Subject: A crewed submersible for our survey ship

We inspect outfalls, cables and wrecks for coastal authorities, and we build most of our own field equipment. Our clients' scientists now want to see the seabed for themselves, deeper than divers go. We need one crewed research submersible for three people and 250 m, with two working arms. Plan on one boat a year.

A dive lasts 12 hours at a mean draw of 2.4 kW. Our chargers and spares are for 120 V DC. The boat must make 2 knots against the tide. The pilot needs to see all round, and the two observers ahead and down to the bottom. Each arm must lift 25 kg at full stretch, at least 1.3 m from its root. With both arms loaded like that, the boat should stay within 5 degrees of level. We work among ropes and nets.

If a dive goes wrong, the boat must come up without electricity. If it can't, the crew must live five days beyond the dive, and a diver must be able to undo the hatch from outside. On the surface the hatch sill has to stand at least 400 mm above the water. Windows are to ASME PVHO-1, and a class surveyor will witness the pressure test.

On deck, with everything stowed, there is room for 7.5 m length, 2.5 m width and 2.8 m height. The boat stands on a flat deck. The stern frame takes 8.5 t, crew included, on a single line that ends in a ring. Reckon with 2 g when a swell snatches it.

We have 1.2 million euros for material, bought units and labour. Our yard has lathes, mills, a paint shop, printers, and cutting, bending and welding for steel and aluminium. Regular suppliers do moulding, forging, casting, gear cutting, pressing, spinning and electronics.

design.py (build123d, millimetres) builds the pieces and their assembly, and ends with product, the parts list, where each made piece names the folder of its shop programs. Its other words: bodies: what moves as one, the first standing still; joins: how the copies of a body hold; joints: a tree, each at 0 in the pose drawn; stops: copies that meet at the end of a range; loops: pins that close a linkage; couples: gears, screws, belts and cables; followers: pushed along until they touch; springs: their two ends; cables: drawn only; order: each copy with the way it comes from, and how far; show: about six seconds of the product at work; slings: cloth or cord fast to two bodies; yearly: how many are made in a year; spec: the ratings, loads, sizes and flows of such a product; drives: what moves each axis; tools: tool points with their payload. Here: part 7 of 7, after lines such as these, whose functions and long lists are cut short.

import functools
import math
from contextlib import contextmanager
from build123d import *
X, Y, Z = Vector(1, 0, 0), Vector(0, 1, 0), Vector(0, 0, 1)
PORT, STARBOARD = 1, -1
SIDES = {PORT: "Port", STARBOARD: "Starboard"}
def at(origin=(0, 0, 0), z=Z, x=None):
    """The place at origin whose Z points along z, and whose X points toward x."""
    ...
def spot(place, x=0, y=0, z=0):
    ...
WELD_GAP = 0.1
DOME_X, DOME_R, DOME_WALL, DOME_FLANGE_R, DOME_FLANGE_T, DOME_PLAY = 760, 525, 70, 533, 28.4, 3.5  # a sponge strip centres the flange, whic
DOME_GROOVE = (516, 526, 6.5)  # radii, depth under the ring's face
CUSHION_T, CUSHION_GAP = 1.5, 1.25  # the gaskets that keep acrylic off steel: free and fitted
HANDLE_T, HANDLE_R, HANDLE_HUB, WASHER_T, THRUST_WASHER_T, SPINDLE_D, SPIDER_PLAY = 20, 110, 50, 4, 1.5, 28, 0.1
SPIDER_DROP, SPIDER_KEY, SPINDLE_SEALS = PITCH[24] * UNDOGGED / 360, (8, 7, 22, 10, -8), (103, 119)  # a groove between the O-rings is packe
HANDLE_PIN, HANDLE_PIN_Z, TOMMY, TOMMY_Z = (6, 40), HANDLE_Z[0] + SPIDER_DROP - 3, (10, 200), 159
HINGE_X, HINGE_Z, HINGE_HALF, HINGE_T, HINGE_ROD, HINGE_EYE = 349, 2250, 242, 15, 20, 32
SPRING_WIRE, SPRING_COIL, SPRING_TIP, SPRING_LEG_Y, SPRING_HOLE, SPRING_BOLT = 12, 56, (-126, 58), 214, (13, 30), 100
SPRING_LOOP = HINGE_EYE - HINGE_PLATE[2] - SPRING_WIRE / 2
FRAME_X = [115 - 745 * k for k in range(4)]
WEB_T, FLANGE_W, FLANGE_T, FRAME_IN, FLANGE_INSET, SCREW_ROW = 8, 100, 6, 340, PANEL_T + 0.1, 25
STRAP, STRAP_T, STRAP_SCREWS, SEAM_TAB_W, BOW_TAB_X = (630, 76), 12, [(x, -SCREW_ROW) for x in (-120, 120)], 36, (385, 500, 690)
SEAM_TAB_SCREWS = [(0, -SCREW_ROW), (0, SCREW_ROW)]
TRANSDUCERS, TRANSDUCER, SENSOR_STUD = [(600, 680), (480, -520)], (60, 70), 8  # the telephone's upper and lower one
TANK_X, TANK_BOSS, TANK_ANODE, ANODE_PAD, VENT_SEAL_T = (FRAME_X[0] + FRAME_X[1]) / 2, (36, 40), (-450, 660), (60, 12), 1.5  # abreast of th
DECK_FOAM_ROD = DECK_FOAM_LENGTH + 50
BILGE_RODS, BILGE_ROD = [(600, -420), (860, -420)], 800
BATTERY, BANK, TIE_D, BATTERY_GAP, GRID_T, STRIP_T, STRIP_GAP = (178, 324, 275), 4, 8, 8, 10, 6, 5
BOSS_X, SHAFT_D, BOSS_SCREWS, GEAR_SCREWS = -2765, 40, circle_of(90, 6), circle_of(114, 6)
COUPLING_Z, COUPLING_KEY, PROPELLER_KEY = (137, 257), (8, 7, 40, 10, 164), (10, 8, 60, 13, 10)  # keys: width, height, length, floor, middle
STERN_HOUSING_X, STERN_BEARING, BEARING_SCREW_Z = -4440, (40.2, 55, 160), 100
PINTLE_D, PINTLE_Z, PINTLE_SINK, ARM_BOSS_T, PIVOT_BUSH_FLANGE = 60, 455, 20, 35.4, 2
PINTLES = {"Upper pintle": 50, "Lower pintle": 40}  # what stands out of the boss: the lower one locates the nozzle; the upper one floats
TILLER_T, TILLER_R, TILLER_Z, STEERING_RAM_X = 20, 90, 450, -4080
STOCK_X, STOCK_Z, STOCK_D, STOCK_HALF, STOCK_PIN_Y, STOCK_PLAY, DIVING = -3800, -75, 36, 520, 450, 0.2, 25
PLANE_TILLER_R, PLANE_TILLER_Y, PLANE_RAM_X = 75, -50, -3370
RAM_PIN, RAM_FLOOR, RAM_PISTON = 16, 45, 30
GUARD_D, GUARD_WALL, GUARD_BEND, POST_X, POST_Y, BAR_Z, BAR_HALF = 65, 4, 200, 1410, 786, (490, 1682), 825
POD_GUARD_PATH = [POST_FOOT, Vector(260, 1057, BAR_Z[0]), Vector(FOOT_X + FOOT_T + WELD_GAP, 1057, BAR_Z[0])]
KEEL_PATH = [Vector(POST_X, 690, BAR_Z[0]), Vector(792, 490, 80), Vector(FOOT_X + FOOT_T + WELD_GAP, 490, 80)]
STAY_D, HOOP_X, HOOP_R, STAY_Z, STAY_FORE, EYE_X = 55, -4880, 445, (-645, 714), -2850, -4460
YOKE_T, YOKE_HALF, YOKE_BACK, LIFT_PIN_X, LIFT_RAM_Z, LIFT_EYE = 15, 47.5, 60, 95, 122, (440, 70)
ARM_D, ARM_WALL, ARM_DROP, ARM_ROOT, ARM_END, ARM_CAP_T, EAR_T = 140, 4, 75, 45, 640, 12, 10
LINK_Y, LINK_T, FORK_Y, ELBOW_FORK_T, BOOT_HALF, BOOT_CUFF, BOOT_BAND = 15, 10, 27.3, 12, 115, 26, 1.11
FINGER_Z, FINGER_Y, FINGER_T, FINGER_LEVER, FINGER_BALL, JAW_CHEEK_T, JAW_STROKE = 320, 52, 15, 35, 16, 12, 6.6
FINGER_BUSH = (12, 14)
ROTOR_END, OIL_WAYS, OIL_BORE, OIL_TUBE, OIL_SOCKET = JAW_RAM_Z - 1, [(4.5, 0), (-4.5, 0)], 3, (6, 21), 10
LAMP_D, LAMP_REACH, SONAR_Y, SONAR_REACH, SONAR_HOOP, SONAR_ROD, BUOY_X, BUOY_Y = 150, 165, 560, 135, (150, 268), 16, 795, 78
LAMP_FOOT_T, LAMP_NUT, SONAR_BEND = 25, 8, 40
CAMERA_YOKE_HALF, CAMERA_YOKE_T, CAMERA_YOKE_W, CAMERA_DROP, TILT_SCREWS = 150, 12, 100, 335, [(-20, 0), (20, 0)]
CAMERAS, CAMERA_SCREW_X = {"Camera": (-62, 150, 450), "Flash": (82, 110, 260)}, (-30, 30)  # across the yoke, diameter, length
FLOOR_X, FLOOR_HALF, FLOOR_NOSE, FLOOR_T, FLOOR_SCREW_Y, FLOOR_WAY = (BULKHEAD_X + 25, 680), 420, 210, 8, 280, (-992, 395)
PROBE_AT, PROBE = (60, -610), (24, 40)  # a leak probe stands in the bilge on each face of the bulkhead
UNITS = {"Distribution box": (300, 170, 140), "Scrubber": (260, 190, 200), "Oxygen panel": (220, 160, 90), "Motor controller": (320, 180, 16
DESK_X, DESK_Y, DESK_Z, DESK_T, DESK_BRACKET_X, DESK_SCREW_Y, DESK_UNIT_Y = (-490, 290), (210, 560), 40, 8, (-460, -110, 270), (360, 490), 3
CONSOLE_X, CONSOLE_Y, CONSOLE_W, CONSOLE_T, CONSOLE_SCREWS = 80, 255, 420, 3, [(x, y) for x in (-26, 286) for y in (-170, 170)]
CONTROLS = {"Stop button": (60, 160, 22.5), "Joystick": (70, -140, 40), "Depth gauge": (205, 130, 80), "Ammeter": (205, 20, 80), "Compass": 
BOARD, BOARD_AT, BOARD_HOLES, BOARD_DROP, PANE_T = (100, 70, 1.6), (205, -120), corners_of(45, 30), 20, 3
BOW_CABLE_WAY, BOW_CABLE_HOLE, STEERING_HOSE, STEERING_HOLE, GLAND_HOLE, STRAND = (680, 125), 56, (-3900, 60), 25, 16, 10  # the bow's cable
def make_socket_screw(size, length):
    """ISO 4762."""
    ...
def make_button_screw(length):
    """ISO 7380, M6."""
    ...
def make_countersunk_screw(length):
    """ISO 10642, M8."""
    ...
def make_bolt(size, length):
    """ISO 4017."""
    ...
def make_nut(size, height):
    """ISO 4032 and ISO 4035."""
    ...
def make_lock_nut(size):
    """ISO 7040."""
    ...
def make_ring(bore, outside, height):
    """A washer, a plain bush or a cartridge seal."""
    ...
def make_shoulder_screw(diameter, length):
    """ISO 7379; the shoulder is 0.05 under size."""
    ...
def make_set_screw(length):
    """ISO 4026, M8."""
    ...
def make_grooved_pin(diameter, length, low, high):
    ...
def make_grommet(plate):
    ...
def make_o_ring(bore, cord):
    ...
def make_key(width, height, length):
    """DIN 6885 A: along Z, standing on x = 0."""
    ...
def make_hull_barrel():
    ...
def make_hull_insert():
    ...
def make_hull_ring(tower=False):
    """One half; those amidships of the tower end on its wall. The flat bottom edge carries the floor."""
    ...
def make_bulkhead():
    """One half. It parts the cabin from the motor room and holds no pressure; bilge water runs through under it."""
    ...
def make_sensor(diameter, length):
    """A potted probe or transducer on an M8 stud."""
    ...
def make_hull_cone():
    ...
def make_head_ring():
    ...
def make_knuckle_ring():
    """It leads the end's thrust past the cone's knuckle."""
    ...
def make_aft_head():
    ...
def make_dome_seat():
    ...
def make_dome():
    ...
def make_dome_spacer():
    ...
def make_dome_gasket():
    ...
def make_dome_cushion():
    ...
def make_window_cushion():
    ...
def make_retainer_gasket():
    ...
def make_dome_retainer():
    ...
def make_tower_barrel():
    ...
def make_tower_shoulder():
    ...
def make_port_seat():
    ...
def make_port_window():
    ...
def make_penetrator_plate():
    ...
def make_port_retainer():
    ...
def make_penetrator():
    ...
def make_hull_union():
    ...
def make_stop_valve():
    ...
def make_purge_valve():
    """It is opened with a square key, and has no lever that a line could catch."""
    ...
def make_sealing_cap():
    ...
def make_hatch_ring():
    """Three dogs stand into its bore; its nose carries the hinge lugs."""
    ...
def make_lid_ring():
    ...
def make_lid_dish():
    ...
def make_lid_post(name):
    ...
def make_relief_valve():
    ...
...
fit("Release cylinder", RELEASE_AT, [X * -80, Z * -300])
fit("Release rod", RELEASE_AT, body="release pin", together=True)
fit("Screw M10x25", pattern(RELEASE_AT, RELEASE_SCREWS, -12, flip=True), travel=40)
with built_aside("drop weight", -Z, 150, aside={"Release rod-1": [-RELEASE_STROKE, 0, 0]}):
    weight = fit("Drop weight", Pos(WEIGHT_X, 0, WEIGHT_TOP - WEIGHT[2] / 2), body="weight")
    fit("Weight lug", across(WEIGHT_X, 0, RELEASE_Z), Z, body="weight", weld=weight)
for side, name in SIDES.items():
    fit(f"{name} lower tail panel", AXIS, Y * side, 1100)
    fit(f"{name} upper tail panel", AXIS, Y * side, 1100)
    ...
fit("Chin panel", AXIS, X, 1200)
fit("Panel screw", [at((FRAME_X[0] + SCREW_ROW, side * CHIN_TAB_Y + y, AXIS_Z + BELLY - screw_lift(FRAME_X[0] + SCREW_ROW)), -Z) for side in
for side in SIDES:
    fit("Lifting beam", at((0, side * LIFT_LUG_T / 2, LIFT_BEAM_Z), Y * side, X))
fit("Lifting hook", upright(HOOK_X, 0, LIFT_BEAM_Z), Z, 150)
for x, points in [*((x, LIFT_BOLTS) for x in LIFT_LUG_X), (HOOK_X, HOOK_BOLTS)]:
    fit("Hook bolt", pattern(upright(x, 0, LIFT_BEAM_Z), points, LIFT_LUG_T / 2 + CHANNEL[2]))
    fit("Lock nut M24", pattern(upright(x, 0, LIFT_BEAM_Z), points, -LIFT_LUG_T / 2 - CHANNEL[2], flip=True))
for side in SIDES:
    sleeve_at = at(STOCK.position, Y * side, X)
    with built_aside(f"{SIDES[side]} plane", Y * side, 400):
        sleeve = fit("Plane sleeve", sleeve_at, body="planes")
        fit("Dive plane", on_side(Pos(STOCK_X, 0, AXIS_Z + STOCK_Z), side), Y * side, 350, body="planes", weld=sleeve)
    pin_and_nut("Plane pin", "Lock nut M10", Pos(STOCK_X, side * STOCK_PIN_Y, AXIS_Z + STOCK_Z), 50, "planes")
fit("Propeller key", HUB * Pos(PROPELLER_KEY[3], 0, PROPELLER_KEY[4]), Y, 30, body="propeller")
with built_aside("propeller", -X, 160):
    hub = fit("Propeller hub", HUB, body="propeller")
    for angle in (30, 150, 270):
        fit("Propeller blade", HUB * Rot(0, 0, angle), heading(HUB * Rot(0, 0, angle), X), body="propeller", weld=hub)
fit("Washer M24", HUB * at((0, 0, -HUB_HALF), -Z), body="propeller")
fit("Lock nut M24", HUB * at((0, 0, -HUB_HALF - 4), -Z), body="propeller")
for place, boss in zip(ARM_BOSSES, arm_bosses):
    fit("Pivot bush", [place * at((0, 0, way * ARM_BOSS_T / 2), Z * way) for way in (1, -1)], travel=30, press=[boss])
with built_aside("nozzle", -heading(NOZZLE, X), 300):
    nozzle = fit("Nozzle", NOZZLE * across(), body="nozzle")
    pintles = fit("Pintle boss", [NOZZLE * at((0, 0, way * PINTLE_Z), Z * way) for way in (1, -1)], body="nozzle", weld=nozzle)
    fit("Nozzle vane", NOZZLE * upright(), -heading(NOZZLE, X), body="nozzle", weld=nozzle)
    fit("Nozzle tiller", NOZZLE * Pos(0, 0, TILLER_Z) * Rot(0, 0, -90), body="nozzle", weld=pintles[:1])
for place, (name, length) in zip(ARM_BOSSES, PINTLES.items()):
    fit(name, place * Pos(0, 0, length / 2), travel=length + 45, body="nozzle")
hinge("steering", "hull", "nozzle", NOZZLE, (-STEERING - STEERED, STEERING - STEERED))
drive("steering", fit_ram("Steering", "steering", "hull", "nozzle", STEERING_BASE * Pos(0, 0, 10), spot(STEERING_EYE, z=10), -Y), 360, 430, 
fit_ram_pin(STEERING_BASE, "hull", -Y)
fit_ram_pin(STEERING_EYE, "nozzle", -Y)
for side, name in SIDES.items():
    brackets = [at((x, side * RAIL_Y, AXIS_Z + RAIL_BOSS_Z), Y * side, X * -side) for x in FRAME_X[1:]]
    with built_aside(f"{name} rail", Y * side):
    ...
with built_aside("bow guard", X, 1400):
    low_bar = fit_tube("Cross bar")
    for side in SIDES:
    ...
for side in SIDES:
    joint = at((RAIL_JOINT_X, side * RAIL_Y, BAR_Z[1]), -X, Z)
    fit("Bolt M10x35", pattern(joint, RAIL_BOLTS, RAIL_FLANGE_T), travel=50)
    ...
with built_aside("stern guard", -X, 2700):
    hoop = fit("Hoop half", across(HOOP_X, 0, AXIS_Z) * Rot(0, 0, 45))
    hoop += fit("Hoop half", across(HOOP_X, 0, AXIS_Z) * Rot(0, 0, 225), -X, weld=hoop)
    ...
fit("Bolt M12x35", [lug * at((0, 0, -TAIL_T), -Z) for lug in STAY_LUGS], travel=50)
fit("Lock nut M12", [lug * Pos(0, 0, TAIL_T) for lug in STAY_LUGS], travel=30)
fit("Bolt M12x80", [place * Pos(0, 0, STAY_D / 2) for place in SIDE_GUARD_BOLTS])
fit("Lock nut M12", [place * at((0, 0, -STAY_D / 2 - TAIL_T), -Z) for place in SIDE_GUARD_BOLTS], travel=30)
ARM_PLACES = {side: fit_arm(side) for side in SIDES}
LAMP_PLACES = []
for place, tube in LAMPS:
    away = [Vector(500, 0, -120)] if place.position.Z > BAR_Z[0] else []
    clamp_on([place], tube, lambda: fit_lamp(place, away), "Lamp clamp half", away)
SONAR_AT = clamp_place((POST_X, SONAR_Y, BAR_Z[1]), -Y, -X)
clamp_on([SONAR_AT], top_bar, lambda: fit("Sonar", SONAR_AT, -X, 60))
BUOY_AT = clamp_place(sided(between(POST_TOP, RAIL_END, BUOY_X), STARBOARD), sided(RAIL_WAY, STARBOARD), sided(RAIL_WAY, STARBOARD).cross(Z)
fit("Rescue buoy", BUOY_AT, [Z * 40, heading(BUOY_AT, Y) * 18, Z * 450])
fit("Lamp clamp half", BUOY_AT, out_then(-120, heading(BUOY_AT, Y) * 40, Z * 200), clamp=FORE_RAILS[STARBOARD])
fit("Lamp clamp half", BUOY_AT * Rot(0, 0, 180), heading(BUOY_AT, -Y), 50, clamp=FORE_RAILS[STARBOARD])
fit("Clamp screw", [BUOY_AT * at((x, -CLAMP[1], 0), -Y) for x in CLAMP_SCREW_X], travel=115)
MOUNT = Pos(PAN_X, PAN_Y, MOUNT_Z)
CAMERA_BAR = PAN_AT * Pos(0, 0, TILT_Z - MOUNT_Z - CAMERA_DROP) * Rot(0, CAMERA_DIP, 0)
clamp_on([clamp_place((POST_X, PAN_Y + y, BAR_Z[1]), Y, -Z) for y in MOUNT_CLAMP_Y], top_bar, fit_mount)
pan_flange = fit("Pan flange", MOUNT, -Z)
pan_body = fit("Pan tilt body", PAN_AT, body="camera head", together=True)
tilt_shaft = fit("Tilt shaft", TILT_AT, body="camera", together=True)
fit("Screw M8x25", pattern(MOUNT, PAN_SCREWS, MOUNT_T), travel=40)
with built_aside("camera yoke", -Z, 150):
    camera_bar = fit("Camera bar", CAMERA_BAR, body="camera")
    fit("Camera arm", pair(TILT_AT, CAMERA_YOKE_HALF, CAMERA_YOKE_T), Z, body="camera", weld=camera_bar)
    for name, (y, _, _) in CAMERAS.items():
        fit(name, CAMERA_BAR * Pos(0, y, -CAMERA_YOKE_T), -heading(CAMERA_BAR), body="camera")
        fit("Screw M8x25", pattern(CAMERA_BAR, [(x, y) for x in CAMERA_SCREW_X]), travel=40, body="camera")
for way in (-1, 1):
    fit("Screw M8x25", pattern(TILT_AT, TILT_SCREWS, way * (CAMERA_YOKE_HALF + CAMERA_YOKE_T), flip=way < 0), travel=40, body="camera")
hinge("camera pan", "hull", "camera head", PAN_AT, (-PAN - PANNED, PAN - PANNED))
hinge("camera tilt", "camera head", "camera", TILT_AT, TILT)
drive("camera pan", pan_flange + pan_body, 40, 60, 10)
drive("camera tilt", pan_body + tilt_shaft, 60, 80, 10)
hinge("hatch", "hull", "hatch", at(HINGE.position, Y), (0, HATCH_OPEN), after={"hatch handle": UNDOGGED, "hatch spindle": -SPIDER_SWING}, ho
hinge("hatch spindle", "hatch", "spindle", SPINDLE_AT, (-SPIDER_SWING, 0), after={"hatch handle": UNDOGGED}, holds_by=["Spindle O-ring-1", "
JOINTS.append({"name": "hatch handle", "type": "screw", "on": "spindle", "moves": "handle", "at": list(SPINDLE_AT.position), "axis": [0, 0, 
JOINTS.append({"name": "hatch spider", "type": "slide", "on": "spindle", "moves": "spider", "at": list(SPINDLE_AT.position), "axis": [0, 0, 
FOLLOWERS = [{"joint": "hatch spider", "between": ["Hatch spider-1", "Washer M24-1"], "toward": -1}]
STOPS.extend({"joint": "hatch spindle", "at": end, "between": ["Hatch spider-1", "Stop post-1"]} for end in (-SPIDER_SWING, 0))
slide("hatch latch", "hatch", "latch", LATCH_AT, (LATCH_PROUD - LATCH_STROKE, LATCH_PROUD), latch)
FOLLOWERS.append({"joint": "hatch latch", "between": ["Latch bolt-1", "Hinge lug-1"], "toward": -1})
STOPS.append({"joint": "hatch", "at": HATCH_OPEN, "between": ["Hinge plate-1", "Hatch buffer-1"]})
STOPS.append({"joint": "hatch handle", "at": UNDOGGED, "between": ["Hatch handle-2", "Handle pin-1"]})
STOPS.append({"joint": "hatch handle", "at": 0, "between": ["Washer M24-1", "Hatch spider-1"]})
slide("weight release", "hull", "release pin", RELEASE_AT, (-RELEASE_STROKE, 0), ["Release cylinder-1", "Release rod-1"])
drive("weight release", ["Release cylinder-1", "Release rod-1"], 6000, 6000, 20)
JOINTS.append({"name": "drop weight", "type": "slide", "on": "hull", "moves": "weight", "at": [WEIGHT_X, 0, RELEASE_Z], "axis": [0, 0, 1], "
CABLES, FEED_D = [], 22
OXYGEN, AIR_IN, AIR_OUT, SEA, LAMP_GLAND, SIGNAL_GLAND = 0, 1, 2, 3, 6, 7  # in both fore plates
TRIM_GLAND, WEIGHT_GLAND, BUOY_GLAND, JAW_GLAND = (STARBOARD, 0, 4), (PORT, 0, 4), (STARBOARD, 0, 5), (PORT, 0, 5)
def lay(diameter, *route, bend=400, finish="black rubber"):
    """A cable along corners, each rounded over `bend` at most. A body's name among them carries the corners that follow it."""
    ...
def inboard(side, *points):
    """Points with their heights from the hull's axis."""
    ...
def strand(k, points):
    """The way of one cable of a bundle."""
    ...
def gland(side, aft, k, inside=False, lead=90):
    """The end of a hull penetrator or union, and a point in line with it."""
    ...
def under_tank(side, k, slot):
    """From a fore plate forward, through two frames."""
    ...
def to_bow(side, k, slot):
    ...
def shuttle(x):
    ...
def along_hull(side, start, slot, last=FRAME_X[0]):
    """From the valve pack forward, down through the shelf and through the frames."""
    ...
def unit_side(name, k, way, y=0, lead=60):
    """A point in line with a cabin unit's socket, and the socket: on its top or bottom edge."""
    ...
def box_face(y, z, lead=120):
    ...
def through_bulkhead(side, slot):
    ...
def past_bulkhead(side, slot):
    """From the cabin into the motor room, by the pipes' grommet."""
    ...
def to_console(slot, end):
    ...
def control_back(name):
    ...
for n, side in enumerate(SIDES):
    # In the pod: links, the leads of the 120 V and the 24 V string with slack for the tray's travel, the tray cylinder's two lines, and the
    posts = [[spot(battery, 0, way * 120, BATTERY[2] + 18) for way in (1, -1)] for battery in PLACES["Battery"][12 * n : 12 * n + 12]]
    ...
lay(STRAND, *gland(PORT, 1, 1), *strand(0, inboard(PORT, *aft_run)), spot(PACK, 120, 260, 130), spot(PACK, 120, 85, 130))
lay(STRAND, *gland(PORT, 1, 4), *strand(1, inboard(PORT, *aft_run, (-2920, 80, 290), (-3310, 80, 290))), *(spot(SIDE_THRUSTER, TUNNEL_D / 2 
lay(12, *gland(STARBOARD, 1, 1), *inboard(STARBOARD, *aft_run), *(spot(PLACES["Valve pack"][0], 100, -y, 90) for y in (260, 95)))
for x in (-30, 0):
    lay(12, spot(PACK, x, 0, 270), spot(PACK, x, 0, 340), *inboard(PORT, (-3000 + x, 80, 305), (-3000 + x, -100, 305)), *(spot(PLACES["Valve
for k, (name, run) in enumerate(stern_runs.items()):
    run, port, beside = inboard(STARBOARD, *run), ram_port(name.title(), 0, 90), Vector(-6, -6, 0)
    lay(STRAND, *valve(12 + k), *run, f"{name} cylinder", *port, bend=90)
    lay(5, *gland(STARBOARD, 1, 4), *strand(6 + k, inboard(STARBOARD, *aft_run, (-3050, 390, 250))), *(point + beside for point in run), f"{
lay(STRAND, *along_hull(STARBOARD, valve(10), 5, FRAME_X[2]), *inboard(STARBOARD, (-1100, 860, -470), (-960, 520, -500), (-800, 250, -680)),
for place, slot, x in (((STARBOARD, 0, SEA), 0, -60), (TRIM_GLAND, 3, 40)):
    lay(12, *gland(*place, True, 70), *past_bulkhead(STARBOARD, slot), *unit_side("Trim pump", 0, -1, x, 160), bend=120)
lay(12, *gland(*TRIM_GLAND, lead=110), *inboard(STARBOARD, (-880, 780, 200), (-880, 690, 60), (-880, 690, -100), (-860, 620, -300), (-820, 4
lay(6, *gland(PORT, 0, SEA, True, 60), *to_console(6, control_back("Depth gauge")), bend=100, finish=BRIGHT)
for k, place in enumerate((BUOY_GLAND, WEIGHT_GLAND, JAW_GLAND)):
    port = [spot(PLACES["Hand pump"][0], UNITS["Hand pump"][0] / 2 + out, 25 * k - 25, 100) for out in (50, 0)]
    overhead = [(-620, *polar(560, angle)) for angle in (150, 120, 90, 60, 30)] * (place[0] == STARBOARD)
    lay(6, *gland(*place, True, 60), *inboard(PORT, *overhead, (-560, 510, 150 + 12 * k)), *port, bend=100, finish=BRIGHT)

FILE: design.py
lay(STRAND, *gland(*JAW_GLAND, lead=110), *inboard(PORT, (-860, 780, 200), (-860, 705, 60), (-860, 705, -100), (-900, 635, -300), (-1000, 660, -440), (-1120, 860, -440)), *along_hull(PORT, shuttle(0), 5, FRAME_X[2])[::-1], bend=200)
lay(STRAND, *gland(*WEIGHT_GLAND, lead=110), *inboard(PORT, (-880, 780, 200), (-880, 690, 60), (-880, 690, -100), (-860, 620, -300), (-820, 480, -540), (-760, 270, -705)), *(spot(RELEASE_AT, x, 0, -60) for x in (110, 27)), bend=90)
lay(STRAND, *to_bow(STARBOARD, BUOY_GLAND[2], 7), *(spot(BUOY_AT, x, BUOY_Y) for x in (-520, -395)), bend=90)

# Bow: lamps, camera, sonar and aerial
def lamp_lead(k):
    return [spot(LAMP_PLACES[k], x, LAMP_REACH) for x in (-215, -125)]


lay(STRAND, *to_bow(STARBOARD, LAMP_GLAND, 6), *inboard(STARBOARD, (900, 690, -230)), *lamp_lead(0))
lay(STRAND, *to_bow(PORT, LAMP_GLAND, 6), *inboard(PORT, (950, 660, 60)), *lamp_lead(1))
lay(STRAND, *to_bow(PORT, LAMP_GLAND, 7), *inboard(PORT, (850, 560, 440)), *lamp_lead(2))
for k, side in enumerate(SIDES, 3):
    lay(STRAND, *to_bow(side, LAMP_GLAND, 8), *inboard(side, (820, 640, -600)), *lamp_lead(k))
to_camera = inboard(STARBOARD, (900, 620, 400), (1330, 420, 470))
lay(STRAND, *to_bow(STARBOARD, SIGNAL_GLAND, 9), *strand(0, to_camera), Vector(1520, -440, 1620), Vector(1560, -400, 1800), spot(MOUNT, z=220), MOUNT.position)
# The leads of camera and flash each have a loop ahead of the top bar, for the whole of pan and tilt
camera_loop = [Vector(1500, -470, 1615), Vector(1520, -490, 1840), Vector(1520, -670, 1840), Vector(1470, -650, 1340)]
for k, (y, diameter, length) in enumerate(CAMERAS.values()):
    lay(STRAND, *to_bow(STARBOARD, SIGNAL_GLAND, 10 + k), *strand(2 + k, to_camera + camera_loop), "camera", *(spot(CAMERA_BAR, -length / 2 - out, y, -CAMERA_YOKE_T - diameter / 2 - 25) for out in (150, 60)))
lay(STRAND, *to_bow(PORT, SIGNAL_GLAND, 9), *inboard(PORT, (900, 620, 400), (1130, 540, 600), (1130, 540, 930)), *(spot(SONAR_AT, x, SONAR_REACH) for x in (380, 262)))
aerial = PLACES["Aerial base"][0]
through_deck = [spot(PLACES["Deck gland"][0], z=z) for z in (-60, -15, 35, 90)]
lay(5, *under_tank(PORT, SIGNAL_GLAND, 10), *inboard(PORT, (300, 610, 360), (350, 440, 550)), *through_deck, "hatch", spot(HINGE, 90, -60, -HINGE_HALF - 50), spot(aerial, z=20) + X * 80, spot(aerial, z=20) + X * 11)

# Cabin
terminals = [spot(MOTOR, 0, 140, z) for z in (640, 340)]
lay(FEED_D, *unit_side("Motor controller", 0, -1, lead=200)[::-1], *terminals)
lay(FEED_D, *unit_side("Motor controller", 0, -1, 90, 160)[::-1], *inboard(PORT, (-1560, 300, 420)), *through_bulkhead(PORT, 5), bend=150)
lay(STRAND, *unit_side("Trim pump", 0, -1, lead=160)[::-1], *inboard(STARBOARD, (-1560, 300, 420)), *through_bulkhead(STARBOARD, 5), bend=150)
for side, place in zip(SIDES, PLACES["Emergency battery"]):
    lay(STRAND, *(spot(place, z=z) for z in (UNITS["Emergency battery"][2], 400)), *inboard(side, (-1020, 260, 200)), *box_face(side * 10, -30, 160))
# Air monitor and cabin lamps are unplugged before the bulkhead's door comes off
lay(6, *unit_side("Air monitor", 0, 1, lead=30)[::-1], *unit_side("Distribution box", 0, 1, lead=30))
for k, side in enumerate(SIDES):
    lay(6, *unit_side("Cabin lamp", k, -side)[::-1], spot(DOOR, side * 250, 260, 70), *unit_side("Distribution box", 0, 1, -side * 125))
board_edge = ALARM * at((-BOARD[0] / 2, 0, 5 - CONSOLE_T - BOARD_DROP), X)
for k, end in enumerate([control_back(name) for name in CONTROLS if name != "Depth gauge"] + [board_edge]):
    lay(8, *box_face(60 + 12 * k, 40)[::-1], *strand(k, inboard(PORT, (-1000, 400, 300), (-980, 500, 30))), *to_console(k, end), bend=100)
for k, (name, place) in enumerate(desk_places(STARBOARD)[1:]):
    socket = DESK * Pos(place.position + Vector(30 * (name == "Monitor"), -UNITS[name][name == "Monitor"] / 2, 60))
    lay(8, *box_face(-60 - 12 * k, 40)[::-1], *strand(2 * k, inboard(STARBOARD, (-1000, 400, 300), (-980, 490, DESK_Z + 50), (-620, 535, DESK_Z + 60))), Vector(socket.position.X, -540, socket.position.Z), socket.position, bend=100)
aft_probe, fore_probe = ([spot(probe, z=PROBE[1] + out) for out in (0, 70)] for probe in PROBES)
lay(12, *(spot(DRIVE * HOUSING_PORTS[10], z=z) for z in (26, 100)), *inboard(PORT, (-2660, 0, -380), (-2540, 0, -420), (-2200, 0, -622), (-1420, 0, -622), (-1370, 30, -618)), bend=60, finish="white plastic")
lay(5, *aft_probe, *inboard(PORT, (-1540, 200, -570), (-1540, 480, -370), (-1540, 600, -60)), *past_bulkhead(PORT, 0)[::-1], *to_console(7, board_edge * Pos(0, 12)), bend=100)
lay(5, *fore_probe, *inboard(PORT, (-1050, 250, -550), (*FLOOR_WAY, -495), (*FLOOR_WAY, -420), (-990, 530, -250), (-990, 530, -40)), *to_console(8, board_edge * Pos(0, -12)), bend=100)

# The telephone's transducers; the lower one's lead has its slack tied round the starboard door, above the skids
upper, lower = ([spot(place, z=TRANSDUCER[1] + out) for out in (80, 0)] for place in PLACES["Transducer"])
lay(8, *gland(STARBOARD, 0, SIGNAL_GLAND, lead=140), *upper, bend=70)
round_door = [Vector(*point) for point in ((250, -690, 950), (250, -800, 615), (270, -960, 540), (400, -1045, 380), (480, -960, 150), (575, -740, 80), (530, -490, 170), (440, -420, 340), (400, -480, 520))]
lay(14, *under_tank(STARBOARD, SIGNAL_GLAND, 0), *round_door, *lower)


if __name__ == "__main__":
    assembly = Compound(
        children=[
            *copies("Hull barrel", make_hull_barrel()),  # Hull barrel
            *copies("Hull insert", make_hull_insert()),  # Hull insert
            *copies("Hull ring", make_hull_ring()),  # Hull ring
            *copies("Tower ring", make_hull_ring(tower=True)),  # Tower ring
            *copies("Bulkhead", make_bulkhead()),  # Bulkhead
            *copies("Hull cone", make_hull_cone()),  # Hull cone
            *copies("Head ring", make_head_ring()),  # Head ring
            *copies("Knuckle ring", make_knuckle_ring()),  # Knuckle ring
            *copies("Aft head", make_aft_head()),  # Aft head
            *copies("Dome seat", make_dome_seat()),  # Dome seat
            *copies("Dome", make_dome()),  # Dome
            *copies("Dome O-ring", make_o_ring(2 * DOME_GROOVE[0], 7)),  # Dome O-ring
            *copies("Dome cushion", make_dome_cushion()),  # Dome cushion
            *copies("Centring strip", make_ring(2 * DOME_FLANGE_R, 2 * (DOME_FLANGE_R + DOME_PLAY), DOME_FLANGE_T + CUSHION_GAP)),  # Centring strip
            *copies("Dome spacer", make_dome_spacer()),  # Dome spacer
            *copies("Dome gasket", make_dome_gasket()),  # Dome gasket
            *copies("Dome retainer", make_dome_retainer()),  # Dome retainer
            *copies("Dome screw", make_socket_screw(8, 60)),  # Dome screw
            *copies("Tower barrel", make_tower_barrel()),  # Tower barrel
            *copies("Tower shoulder", make_tower_shoulder()),  # Tower shoulder
            *copies("Port seat", make_port_seat()),  # Port seat
            *copies("Port window", make_port_window()),  # Port window
            *copies("Window cushion", make_window_cushion()),  # Window cushion
            *copies("Retainer gasket", make_retainer_gasket()),  # Retainer gasket
            *copies("Penetrator plate", make_penetrator_plate()),  # Penetrator plate
            *copies("Port O-ring", make_o_ring(169, 4)),  # Port O-ring
            *copies("Port retainer", make_port_retainer()),  # Port retainer
            *copies("Port screw", make_button_screw(20)),  # Port screw
            *copies("Penetrator", make_penetrator()),  # Penetrator
            *copies("Hull union", make_hull_union()),  # Hull union
            *copies("Stop valve", make_stop_valve()),  # Stop valve
            *copies("Hatch ring", make_hatch_ring()),  # Hatch ring
            *copies("Hatch O-ring", make_o_ring(528, 6)),  # Hatch O-ring
            *copies("Lid ring", make_lid_ring()),  # Lid ring
            *copies("Lid dish", make_lid_dish()),  # Lid dish
            *copies("Lid boss", make_lid_boss()),  # Lid boss
            *copies("Stop post", make_lid_post("Stop post")),  # Stop post
            *copies("Baulk post", make_lid_post("Baulk post")),  # Baulk post
            *copies("Relief valve", make_relief_valve()),  # Relief valve
            *copies("Hatch spindle", make_hatch_spindle()),  # Hatch spindle
            *copies("Spindle O-ring", make_o_ring(23, 3)),  # Spindle O-ring
            *copies("Tommy bar", make_grooved_pin(*TOMMY, 90, 110)),  # Tommy bar
            *copies("Lock nut M24", make_lock_nut(24)),  # Lock nut M24
            *copies("Spider key", make_key(*SPIDER_KEY[:3])),  # Spider key
            *copies("Thrust washer", make_ring(SPINDLE_D + 0.25, 48, THRUST_WASHER_T)),  # Thrust washer
            *copies("Hatch spider", make_hatch_spider()),  # Hatch spider
            *copies("Washer M24", make_ring(25, 44, WASHER_T)),  # Washer M24
            *copies("Hatch handle", make_hatch_handle()),  # Hatch handle
            *copies("Handle pin", make_grooved_pin(*HANDLE_PIN, 13, 27)),  # Handle pin
            *copies("Hinge lug", make_hinge_lug()),  # Hinge lug
            *copies("Hinge arm", make_hinge_arm()),  # Hinge arm
            *copies("Hinge plate", make_hinge_plate()),  # Hinge plate
            *copies("Hinge rod", make_hinge_rod()),  # Hinge rod
            *copies("Large washer", make_ring(13, 37, 3)),  # Large washer
            *copies("Bolt M12x25", make_bolt(12, 25)),  # Bolt M12x25
            *copies("Hatch spring", make_hatch_spring()),  # Hatch spring
            *copies("Hatch buffer", make_hatch_buffer()),  # Hatch buffer
            *copies("Latch body", make_latch_body()),  # Latch body
            *copies("Latch bolt", make_latch_bolt()),  # Latch bolt
            *copies("Aerial base", make_aerial_base()),  # Aerial base
            *copies("Frame web", make_frame_web()),  # Frame web
            *copies("Fore frame web", make_frame_web(fore=True)),  # Fore frame web
            *copies("Frame flange", make_frame_flange()),  # Frame flange
            *copies("Chin tab", make_chin_tab()),  # Chin tab
            *copies("Tail tab", make_tail_tab()),  # Tail tab
            *copies("Deck rib", make_deck_rib()),  # Deck rib
            *copies("Frame grommet", make_grommet(WEB_T)),  # Frame grommet
            *copies("Port upper bow panel", make_upper_bow_panel(PORT)),  # Port upper bow panel
            *copies("Starboard upper bow panel", make_upper_bow_panel(STARBOARD)),  # Starboard upper bow panel
            *copies("Port lower bow panel", make_lower_bow_panel(PORT)),  # Port lower bow panel
            *copies("Starboard lower bow panel", make_lower_bow_panel(STARBOARD)),  # Starboard lower bow panel
            *copies("Chin panel", make_chin_panel()),  # Chin panel
            *copies("Port upper tail panel", make_upper_tail_panel(PORT)),  # Port upper tail panel
            *copies("Starboard upper tail panel", make_upper_tail_panel(STARBOARD)),  # Starboard upper tail panel
            *copies("Port lower tail panel", make_lower_tail_panel(PORT)),  # Port lower tail panel
            *copies("Starboard lower tail panel", make_lower_tail_panel(STARBOARD)),  # Starboard lower tail panel
            *copies("Port fore hood", make_fore_hood(PORT)),  # Port fore hood
            *copies("Starboard fore hood", make_fore_hood(STARBOARD)),  # Starboard fore hood
            *copies("Port aft hood", make_aft_hood(PORT)),  # Port aft hood
            *copies("Starboard aft hood", make_aft_hood(STARBOARD)),  # Starboard aft hood
            *copies("Side panel", make_side_panel()),  # Side panel
            *copies("Access side panel", make_side_panel(access=True)),  # Access side panel
            *copies("Access frame", make_access_frame()),  # Access frame
            *copies("Seam strap", make_seam_strap(STRAP[0], STRAP_SCREWS)),  # Seam strap
            *copies("Seam tab", make_seam_strap(SEAM_TAB_W, SEAM_TAB_SCREWS)),  # Seam tab
            *copies("Deck gland", make_deck_gland()),  # Deck gland

            *copies("Access cover", make_access_cover()),  # Access cover
            *copies("Pod skirt", make_pod_skirt()),  # Pod skirt
            *copies("Panel screw", make_button_screw(16)),  # Panel screw
            *copies("Cover screw", make_button_screw(20)),  # Cover screw
            *copies("Anode", make_anode()),  # Anode
            *copies("Oxygen bottle", make_gas_bottle()),  # Oxygen bottle
            *copies("Air bottle", make_gas_bottle()),  # Air bottle
            *copies("Bottle collar", make_bottle_collar()),  # Bottle collar
            *copies("Charging plate", make_charging_plate()),  # Charging plate
            *copies("Oxygen charging valve", make_charging_valve()),  # Oxygen charging valve
            *copies("Air charging valve", make_charging_valve()),  # Air charging valve
            *copies("Ballast tank shell", make_ballast_tank_shell()),  # Ballast tank shell
            *copies("Ballast tank end", make_ballast_tank_end()),  # Ballast tank end
            *copies("Tank boss", make_tank_boss()),  # Tank boss
            *copies("Anode pad", make_anode_pad()),  # Anode pad
            *copies("Tank spacer", make_tank_spacer()),  # Tank spacer
            *copies("Tank bolt", make_bolt(12, 90)),  # Tank bolt
            *copies("Lock nut M12", make_lock_nut(12)),  # Lock nut M12
            *copies("Vent valve", make_vent_valve()),  # Vent valve
            *copies("Vent seal", make_ring(20.7, 28, VENT_SEAL_T)),  # Vent seal
            *copies("Vent elbow", make_vent_elbow()),  # Vent elbow
            *copies("Deck foam block", make_deck_foam_block()),  # Deck foam block
            *copies("Deck foam rod", make_foam_rod(DECK_FOAM_ROD)),  # Deck foam rod
            *copies("Bilge foam block", make_bilge_foam_block()),  # Bilge foam block
            *copies("Bilge foam rod", make_foam_rod(BILGE_ROD)),  # Bilge foam rod
            *copies("Transducer", make_sensor(*TRANSDUCER)),  # Transducer
            *copies("Lift tunnel", make_lift_tunnel()),  # Lift tunnel
            *copies("Tunnel grille", make_tunnel_grille()),  # Tunnel grille
            *copies("Tunnel flange", make_duct_flange()),  # Tunnel flange
            *copies("Duct flange", make_duct_flange(tapped=True)),  # Duct flange
            *copies("Inner duct wall", make_duct_wall(outer=False)),  # Inner duct wall
            *copies("Outer duct wall", make_duct_wall(outer=True)),  # Outer duct wall
            *copies("Duct cheek", make_duct_cheek()),  # Duct cheek
            *copies("Tunnel bracket", make_tunnel_bracket()),  # Tunnel bracket
            *copies("Thruster motor", make_thruster_motor()),  # Thruster motor
            *copies("Thruster propeller", make_thruster_propeller()),  # Thruster propeller
            *copies("Screw M8x16", make_socket_screw(8, 16)),  # Screw M8x16
            *copies("Trim tank barrel", make_trim_tank_barrel()),  # Trim tank barrel
            *copies("Trim tank end", make_trim_tank_end()),  # Trim tank end
            *copies("Drain plug", make_drain_plug()),  # Drain plug
            *copies("Trim tank saddle", make_trim_tank_saddle()),  # Trim tank saddle
            *copies("Weight fork", make_weight_fork()),  # Weight fork
            *copies("Drop weight", make_drop_weight()),  # Drop weight
            *copies("Weight lug", make_weight_lug()),  # Weight lug
            *copies("Release cylinder", make_release_cylinder()),  # Release cylinder
            *copies("Release rod", make_release_rod()),  # Release rod
            *copies("Screw M10x25", make_socket_screw(10, 25)),  # Screw M10x25
            *copies("Lifting lug", make_lifting_lug()),  # Lifting lug
            *copies("Lifting saddle", make_lifting_saddle()),  # Lifting saddle
            *copies("Lifting beam", make_lifting_beam()),  # Lifting beam
            *copies("Lifting hook", make_lifting_hook()),  # Lifting hook
            *copies("Hook bolt", make_bolt(24, 90)),  # Hook bolt
            *copies("Lock nut M16", make_lock_nut(16)),  # Lock nut M16
            *copies("Pod barrel", make_pod_barrel()),  # Pod barrel
            *copies("Pod ring", make_pod_ring()),  # Pod ring
            *copies("Eared pod ring", make_pod_ring(POD_GUARD_PATH)),  # Eared pod ring
            *copies("Keel pod ring", make_pod_ring(KEEL_PATH)),  # Keel pod ring
            *copies("Pod flange", make_pod_flange()),  # Pod flange
            *copies("Grooved pod flange", make_pod_flange(grooved=True)),  # Grooved pod flange
            *copies("Pod head", make_pod_head()),  # Pod head
            *copies("Aft pod head", make_pod_head(aft=True)),  # Aft pod head
            *copies("Door lug", make_door_lug()),  # Door lug
            *copies("Door grip", make_door_grip()),  # Door grip
            *copies("Pod O-ring", make_o_ring(518, 6)),  # Pod O-ring
            *copies("Door band", make_door_band()),  # Door band
            *copies("Aft door band", make_door_band()),  # Aft door band
            *copies("Pod boss", make_pod_boss()),  # Pod boss
            *copies("Purge valve", make_purge_valve()),  # Purge valve
            *copies("Sealing cap", make_sealing_cap()),  # Sealing cap
            *copies("Pod leg", make_pod_leg()),  # Pod leg
            *copies("Leg bolt", make_bolt(16, 45)),  # Leg bolt
            *copies("Skid bar", make_skid_bar()),  # Skid bar
            *copies("Skid", make_skid()),  # Skid
            *copies("Skid screw", make_countersunk_screw(30)),  # Skid screw
            *copies("Pod rail", make_pod_rail()),  # Pod rail
            *copies("Pod lug", make_pod_lug()),  # Pod lug
            *copies("Battery tray", make_battery_tray()),  # Battery tray
            *copies("Tray end", make_tray_end()),  # Tray end
            *copies("Tray lug", make_tray_lug()),  # Tray lug
            *copies("Tray shoe", make_tray_shoe()),  # Tray shoe
            *copies("Shoe post", make_shoe_post()),  # Shoe post
            *copies("Shoe washer", make_ring(8.4, 24, 2)),  # Shoe washer
            *copies("Tray cylinder", make_ram_barrel("Tray")),  # Tray cylinder
            *copies("Tray rod", make_ram_rod("Tray")),  # Tray rod
            *copies("Battery", make_battery()),  # Battery
            *copies("Battery grid", make_battery_grid()),  # Battery grid
            *copies("Hold-down strip", make_hold_down_bar(STRIP_T)),  # Hold-down strip
            *copies("Hold-down bar", make_hold_down_bar()),  # Hold-down bar
            *copies("Tie rod", make_tie_rod()),  # Tie rod
            *copies("Tie nut", make_lock_nut(8)),  # Tie nut
            *copies("Contactor", make_contactor()),  # Contactor
            *copies("Shaft boss", make_shaft_boss()),  # Shaft boss
            *copies("Thrust housing", make_thrust_housing()),  # Thrust housing
            *copies("Housing O-ring", make_o_ring(93, 4)),  # Housing O-ring
            *copies("Shaft seal", make_ring(SHAFT_D + 0.05, 80, 45)),  # Shaft seal
            *copies("Aft lip seal", make_lip_seal("Aft")),  # Aft lip seal
            *copies("Fore lip seal", make_lip_seal("Fore")),  # Fore lip seal
            *copies("Drain nipple", make_drain_nipple()),  # Drain nipple
            *copies("Grease nipple", make_grease_nipple_nipple()),  # Grease nipple
            *copies("Bearing cup", make_bearing_cup()),  # Bearing cup
            *copies("Bearing cone", make_bearing_cone()),  # Bearing cone
            *copies("Shaft nut", make_shaft_nut()),  # Shaft nut
            *copies("Thrust shaft", make_thrust_shaft()),  # Thrust shaft
            *copies("Shaft tube", make_shaft_tube()),  # Shaft tube
            *copies("Tail shaft", make_tail_shaft()),  # Tail shaft
            *copies("Coupling key", make_key(*COUPLING_KEY[:3])),  # Coupling key
            *copies("Propeller key", make_key(*PROPELLER_KEY[:3])),  # Propeller key
            *copies("Lantern", make_lantern()),  # Lantern
            *copies("Screw M12x80", make_socket_screw(12, 80)),  # Screw M12x80
            *copies("Screw M10x40", make_socket_screw(10, 40)),  # Screw M10x40
            *copies("Coupling", make_coupling()),  # Coupling
            *copies("Reducer case", make_reducer_case()),  # Reducer case
            *copies("Reducer output", make_reducer_output()),  # Reducer output
            *copies("Reducer input", make_reducer_input()),  # Reducer input
            *copies("Main motor", make_main_motor()),  # Main motor
            *copies("Main armature", make_main_armature()),  # Main armature
            *copies("Motor cradle", make_motor_cradle()),  # Motor cradle
            *copies("Propeller hub", make_propeller_hub()),  # Propeller hub
            *copies("Propeller blade", make_propeller_blade()),  # Propeller blade
            *copies("Stern tube", make_stern_tube()),  # Stern tube
            *copies("Stern housing", make_stern_housing()),  # Stern housing
            *copies("Stern bearing", make_ring(*STERN_BEARING)),  # Stern bearing
            *copies("Set screw", make_set_screw(25)),  # Set screw
            *copies("Upper fin", make_fin()),  # Upper fin
            *copies("Lower fin", make_fin(upper=False)),  # Lower fin
            *copies("Tail shelf", make_tail_shelf()),  # Tail shelf
            *copies("Side tunnel", make_side_tunnel()),  # Side tunnel
            *copies("Power pack", make_power_pack()),  # Power pack
            *copies("Valve pack", make_valve_pack()),  # Valve pack
            *copies("Shuttle block", make_unit("Shuttle block")),  # Shuttle block
            *copies("Screw M8x25", make_socket_screw(8, 25)),  # Screw M8x25
            *copies("Nozzle", make_nozzle()),  # Nozzle
            *copies("Nozzle vane", make_nozzle_vane()),  # Nozzle vane
            *copies("Pintle boss", make_pintle_boss()),  # Pintle boss
            *copies("Arm doubler", make_arm_doubler()),  # Arm doubler
            *copies("Arm boss", make_arm_boss()),  # Arm boss
            *copies("Pivot bush", make_pivot_bush()),  # Pivot bush
            *copies("Upper pintle", make_shoulder_screw(20, PINTLES["Upper pintle"] + PINTLE_SINK)),  # Upper pintle
            *copies("Lower pintle", make_shoulder_screw(20, PINTLES["Lower pintle"] + PINTLE_SINK)),  # Lower pintle
            *copies("Nozzle tiller", make_tiller(TILLER_R, 92, PINTLE_D + 2 * WELD_GAP)),  # Nozzle tiller
            *copies("Plane tiller", make_tiller(PLANE_TILLER_R, 68, STOCK_D + 2 * WELD_GAP)),  # Plane tiller
            *copies("Ram lug", make_ram_lug()),  # Ram lug
            *copies("Plane ram lug", make_plane_ram_lug()),  # Plane ram lug
            *copies("Ram pin", make_shoulder_screw(16, 40)),  # Ram pin
            *copies("Steering cylinder", make_ram_barrel("Steering")),  # Steering cylinder
            *copies("Steering rod", make_ram_rod("Steering")),  # Steering rod
            *copies("Plane cylinder", make_ram_barrel("Plane")),  # Plane cylinder
            *copies("Plane rod", make_ram_rod("Plane")),  # Plane rod
            *copies("Plane stock", make_plane_stock()),  # Plane stock
            *copies("Stock block", make_stock_block()),  # Stock block
            *copies("Screw M10x100", make_socket_screw(10, 100)),  # Screw M10x100
            *copies("Washer M10", make_ring(10.5, 20, 2)),  # Washer M10
            *copies("Plane sleeve", make_plane_sleeve()),  # Plane sleeve
            *copies("Dive plane", make_dive_plane()),  # Dive plane
            *copies("Fore foam block", make_foam_block("Fore")),  # Fore foam block
            *copies("Aft foam block", make_foam_block("Aft")),  # Aft foam block
            *copies("Side foam block", make_foam_block("Side")),  # Side foam block
            *copies("Side foam rod", make_foam_rod(foam_rod_length("Side"))),  # Side foam rod
            *copies("Fore foam rod", make_foam_rod(foam_rod_length("Fore"))),  # Fore foam rod
            *copies("Aft foam rod", make_foam_rod(foam_rod_length("Aft"))),  # Aft foam rod
            *copies("Plane pin", make_shoulder_screw(12, 50)),  # Plane pin
            *copies("Cross bar", make_tube("Cross bar")),  # Cross bar
            *copies("Post", make_tube("Post")),  # Post
            *copies("Fore rail", make_tube("Fore rail")),  # Fore rail
            *copies("Pod guard", make_tube("Pod guard")),  # Pod guard
            *copies("Port keel tube", make_tube("keel tube", PORT)),  # Port keel tube
            *copies("Starboard keel tube", make_tube("keel tube", STARBOARD)),  # Starboard keel tube
            *copies("Brace", make_tube("Brace")),  # Brace
            *copies("Port knee", make_tube("knee", PORT)),  # Port knee
            *copies("Starboard knee", make_tube("knee", STARBOARD)),  # Starboard knee
            *copies("Port boom", make_tube("boom", PORT)),  # Port boom
            *copies("Starboard boom", make_tube("boom", STARBOARD)),  # Starboard boom
            *copies("Port spur", make_tube("spur", PORT)),  # Port spur
            *copies("Starboard spur", make_tube("spur", STARBOARD)),  # Starboard spur
            *copies("Side rail", make_tube("Side rail")),  # Side rail
            *copies("Top stay", make_tube("Top stay")),  # Top stay
            *copies("Low stay", make_tube("Low stay")),  # Low stay
            *copies("Side guard", make_tube("Side guard")),  # Side guard
            *copies("Hoop half", make_hoop_half()),  # Hoop half
            *copies("Guard plug", make_tube_plug(GUARD_D)),  # Guard plug
            *copies("Stay plug", make_tube_plug(STAY_D)),  # Stay plug
            *copies("Spur bush", make_bolt_bush(GUARD_D)),  # Spur bush
            *copies("Stay bush", make_bolt_bush(STAY_D)),  # Stay bush
            *copies("Guard foot", make_guard_foot()),  # Guard foot
            *copies("Rail flange", make_rail_flange()),  # Rail flange
            *copies("Rail bracket", make_rail_bracket()),  # Rail bracket
            *copies("Rail boss", make_rail_boss()),  # Rail boss
            *copies("Eye boss", make_eye_boss()),  # Eye boss
            *copies("Eye bolt", make_eye_bolt()),  # Eye bolt
            *copies("Gusset", make_gusset()),  # Gusset
            *copies("Tag eye", make_tag_eye()),  # Tag eye
            *copies("Brace stub", make_stub("Brace")),  # Brace stub
            *copies("Apex stub", make_stub("Apex")),  # Apex stub
            *copies("Stay lug", make_stay_lug()),  # Stay lug
            *copies("Towing eye", make_towing_eye()),  # Towing eye
            *copies("Bolt M10x35", make_bolt(10, 35)),  # Bolt M10x35
            *copies("Lock nut M10", make_lock_nut(10)),  # Lock nut M10
            *copies("Bolt M12x35", make_bolt(12, 35)),  # Bolt M12x35
            *copies("Bolt M12x80", make_bolt(12, 80)),  # Bolt M12x80
            *copies("Clamp half", make_clamp_half()),  # Clamp half
            *copies("Clamp screw", make_socket_screw(12, 110)),  # Clamp screw
            *copies("Swing actuator", make_swing_actuator()),  # Swing actuator
            *copies("Swing shaft", make_swing_shaft()),  # Swing shaft
            *copies("Screw M10x30", make_socket_screw(10, 30)),  # Screw M10x30
            *copies("Yoke plate", make_yoke_plate()),  # Yoke plate
            *copies("Yoke cheek", make_yoke_cheek()),  # Yoke cheek
            *copies("Arm tube", make_arm_tube()),  # Arm tube
            *copies("Arm cap", make_arm_cap()),  # Arm cap
            *copies("Forearm cap", make_arm_cap(screwed=True)),  # Forearm cap
            *copies("Arm ear", make_arm_ear()),  # Arm ear
            *copies("Lift lug", make_lift_lug()),  # Lift lug
            *copies("Grommet", make_grommet(ARM_CAP_T)),  # Grommet
            *copies("Elbow fork", make_elbow_fork()),  # Elbow fork
            *copies("Elbow link", make_elbow_link()),  # Elbow link
            *copies("Lift pin", make_shoulder_screw(20, 120)),  # Lift pin
            *copies("Elbow pin", make_shoulder_screw(20, 80)),  # Elbow pin
            *copies("Finger pin", make_shoulder_screw(12, 40)),  # Finger pin
            *copies("Yoke dowel", make_grooved_pin(RAM_PIN, 2 * YOKE_HALF, 2 * YOKE_HALF - YOKE_T, 2 * YOKE_HALF)),  # Yoke dowel
            *copies("Tube dowel", make_grooved_pin(RAM_PIN, ARM_D, ARM_D / 2 + FORK_Y, ARM_D)),  # Tube dowel
            *copies("Crank dowel", make_grooved_pin(RAM_PIN, 2 * (LINK_Y + LINK_T), 2 * LINK_Y + LINK_T, 2 * (LINK_Y + LINK_T))),  # Crank dowel
            *copies("Lift cylinder", make_ram_barrel("Lift")),  # Lift cylinder
            *copies("Lift rod", make_ram_rod("Lift")),  # Lift rod
            *copies("Elbow cylinder", make_ram_barrel("Elbow")),  # Elbow cylinder
            *copies("Elbow rod", make_ram_rod("Elbow")),  # Elbow rod
            *copies("Port boot", make_boot(PORT)),  # Port boot
            *copies("Starboard boot", make_boot(STARBOARD)),  # Starboard boot
            *copies("Boot band", make_boot_band()),  # Boot band
            *copies("Cable tie", make_cable_tie()),  # Cable tie
            *copies("Wrist housing", make_wrist_housing()),  # Wrist housing
            *copies("Wrist sleeve", make_wrist_sleeve()),  # Wrist sleeve
            *copies("Wrist motor", make_wrist_motor()),  # Wrist motor
            *copies("Wrist rotor", make_wrist_rotor()),  # Wrist rotor
            *copies("Wrist spindle", make_wrist_spindle()),  # Wrist spindle
            *copies("Washer M20", make_ring(21, 37, 3)),  # Washer M20
            *copies("Spindle nut", make_nut(20, 10)),  # Spindle nut
            *copies("Oil tube", make_ring(OIL_BORE, *OIL_TUBE)),  # Oil tube
            *copies("Jaw cylinder", make_jaw_cylinder()),  # Jaw cylinder
            *copies("Jaw rod", make_jaw_rod()),  # Jaw rod
            *copies("Palm", make_palm()),  # Palm
            *copies("Screw M6x25", make_socket_screw(6, 25)),  # Screw M6x25
            *copies("Jaw cheek", make_jaw_cheek()),  # Jaw cheek
            *copies("Jaw crosshead", make_jaw_crosshead()),  # Jaw crosshead
            *copies("Finger", make_finger()),  # Finger
            *copies("Finger bush", make_ring(FINGER_BUSH[0] + 0.02, FINGER_BUSH[1] + 0.04, FINGER_T)),  # Finger bush
            *copies("Lamp clamp half", make_clamp_half()),  # Lamp clamp half
            *copies("Lamp", make_lamp()),  # Lamp
            *copies("Lamp foot", make_lamp_foot()),  # Lamp foot
            *copies("Lamp nut", make_nut(16, LAMP_NUT)),  # Lamp nut
            *copies("Sonar", make_sonar()),  # Sonar
            *copies("Sonar hoop", make_sonar_hoop()),  # Sonar hoop
            *copies("Rescue buoy", make_rescue_buoy()),  # Rescue buoy
            *copies("Camera mount", make_camera_mount()),  # Camera mount
            *copies("Mount shield", make_mount_shield()),  # Mount shield
            *copies("Mount gusset", make_mount_gusset()),  # Mount gusset
            *copies("Pan flange", make_pan_flange()),  # Pan flange
            *copies("Pan tilt body", make_pan_tilt_body()),  # Pan tilt body
            *copies("Tilt shaft", make_tilt_shaft()),  # Tilt shaft
            *copies("Camera arm", make_camera_arm()),  # Camera arm
            *copies("Camera bar", make_camera_bar()),  # Camera bar
            *copies("Camera", make_camera("Camera")),  # Camera
            *copies("Flash", make_camera("Flash")),  # Flash
            *copies("Floor", make_floor()),  # Floor
            *copies("Floor mat", make_floor_mat()),  # Floor mat
            *copies("Desk bracket", make_desk_bracket()),  # Desk bracket
            *copies("Port desk", make_desk(PORT)),  # Port desk
            *copies("Starboard desk", make_desk(STARBOARD)),  # Starboard desk
            *copies("Screw M8x20", make_socket_screw(8, 20)),  # Screw M8x20
            *copies("Trim weight", make_trim_weight()),  # Trim weight
            *copies("Bolt M12x90", make_bolt(12, 90)),  # Bolt M12x90
            *copies("Bulkhead door", make_bulkhead_door()),  # Bulkhead door
            *copies("Distribution box", make_unit("Distribution box")),  # Distribution box
            *copies("Scrubber", make_unit("Scrubber")),  # Scrubber
            *copies("Oxygen panel", make_unit("Oxygen panel")),  # Oxygen panel
            *copies("Motor controller", make_unit("Motor controller")),  # Motor controller
            *copies("Trim pump", make_unit("Trim pump")),  # Trim pump
            *copies("Emergency battery", make_unit("Emergency battery")),  # Emergency battery
            *copies("Hand pump", make_unit("Hand pump")),  # Hand pump
            *copies("Blow valve", make_unit("Blow valve")),  # Blow valve
            *copies("Rebreather", make_unit("Rebreather")),  # Rebreather
            *copies("Air monitor", make_unit("Air monitor")),  # Air monitor
            *copies("Cabin lamp", make_unit("Cabin lamp")),  # Cabin lamp
            *copies("Absorbent case", make_unit("Absorbent case")),  # Absorbent case
            *copies("Seat", make_seat()),  # Seat
            *copies("Seat rod", make_seat_rod()),  # Seat rod
            *copies("Seat cushion", make_seat_cushion()),  # Seat cushion
            *copies("Pivot block", make_pivot_block()),  # Pivot block
            *copies("Screw M8x30", make_socket_screw(8, 30)),  # Screw M8x30
            *copies("Monitor", make_unit("Monitor")),  # Monitor
            *copies("Telephone", make_unit("Telephone")),  # Telephone
            *copies("Radio", make_unit("Radio")),  # Radio
            *copies("Leak probe", make_sensor(*PROBE)),  # Leak probe
            *copies("Console", make_console()),  # Console
            *copies("Stop button", make_control("Stop button")),  # Stop button
            *copies("Joystick", make_control("Joystick")),  # Joystick
            *copies("Depth gauge", make_control("Depth gauge")),  # Depth gauge
            *copies("Ammeter", make_control("Ammeter")),  # Ammeter
            *copies("Compass", make_control("Compass")),  # Compass
            *copies("Helm indicator", make_control("Helm indicator")),  # Helm indicator
            *copies("Alarm board", make_alarm_board()),  # Alarm board
            *copies("Alarm pane", make_alarm_pane()),  # Alarm pane
            *copies("Board spacer", make_ring(3.4, 7, BOARD_DROP)),  # Board spacer
            *copies("Board screw", make_socket_screw(3, 35)),  # Board screw
            *copies("Board nut", make_nut(3, 2.4)),  # Board nut
        ]
    )

product = {
    "name": "Research submersible",
    "yearly": 1,
    "pieces": PIECES,
    "bodies": BODIES,
    "joins": JOINS,
    "joints": JOINTS,
    "stops": STOPS,
    "loops": LOOPS,
    "couples": COUPLES,
    "followers": FOLLOWERS,
    "slings": SLINGS,
    "springs": [{"copy": "Hatch spring-1", "from": ["hull", list(spot(HINGE, *SPRING_TIP))], "to": ["hatch", list(spot(HINGE, *on_hinge(SPRING_LOOP, SPRING_BOLT + 20)))]}],
    "drives": DRIVES,
    "tools": TOOLS,
    "cables": CABLES,
    "order": STEPS[0],
    "show": [
        {"move": {"port lift": 18, "camera pan": -45, "camera tilt": 70, "propeller": 360, "steering": -35, "dive planes": 20}, "seconds": 1},
        {"move": {"starboard swing": -75, "port swing": 85, "port tray": -60, "starboard tray": -60, "propeller": 720, "steering": 10, "dive planes": -20}, "seconds": 1.5},
        {"light": True, "seconds": 0.5},
        {"move": {"starboard lift": 45, "port lift": -15, "starboard elbow": -60, "port elbow": 30, "starboard jaw": JAW_STROKE, "port jaw": JAW_STROKE, "camera tilt": 20, "propeller": 1080}, "seconds": 1.5},
        {"move": {"starboard wrist": 180, "port wrist": -180, "starboard jaw": -JAW_STROKE, "port jaw": -JAW_STROKE, "side thruster": 720, "port lift thruster": 720, "starboard lift thruster": 720}, "seconds": 1.5},
    ],
    "spec": {"grams": 7000000, "depth_m": 250, "volts": 120, "run_hours": 12, "watts": 2400, "use": "outdoor, wet"},
}
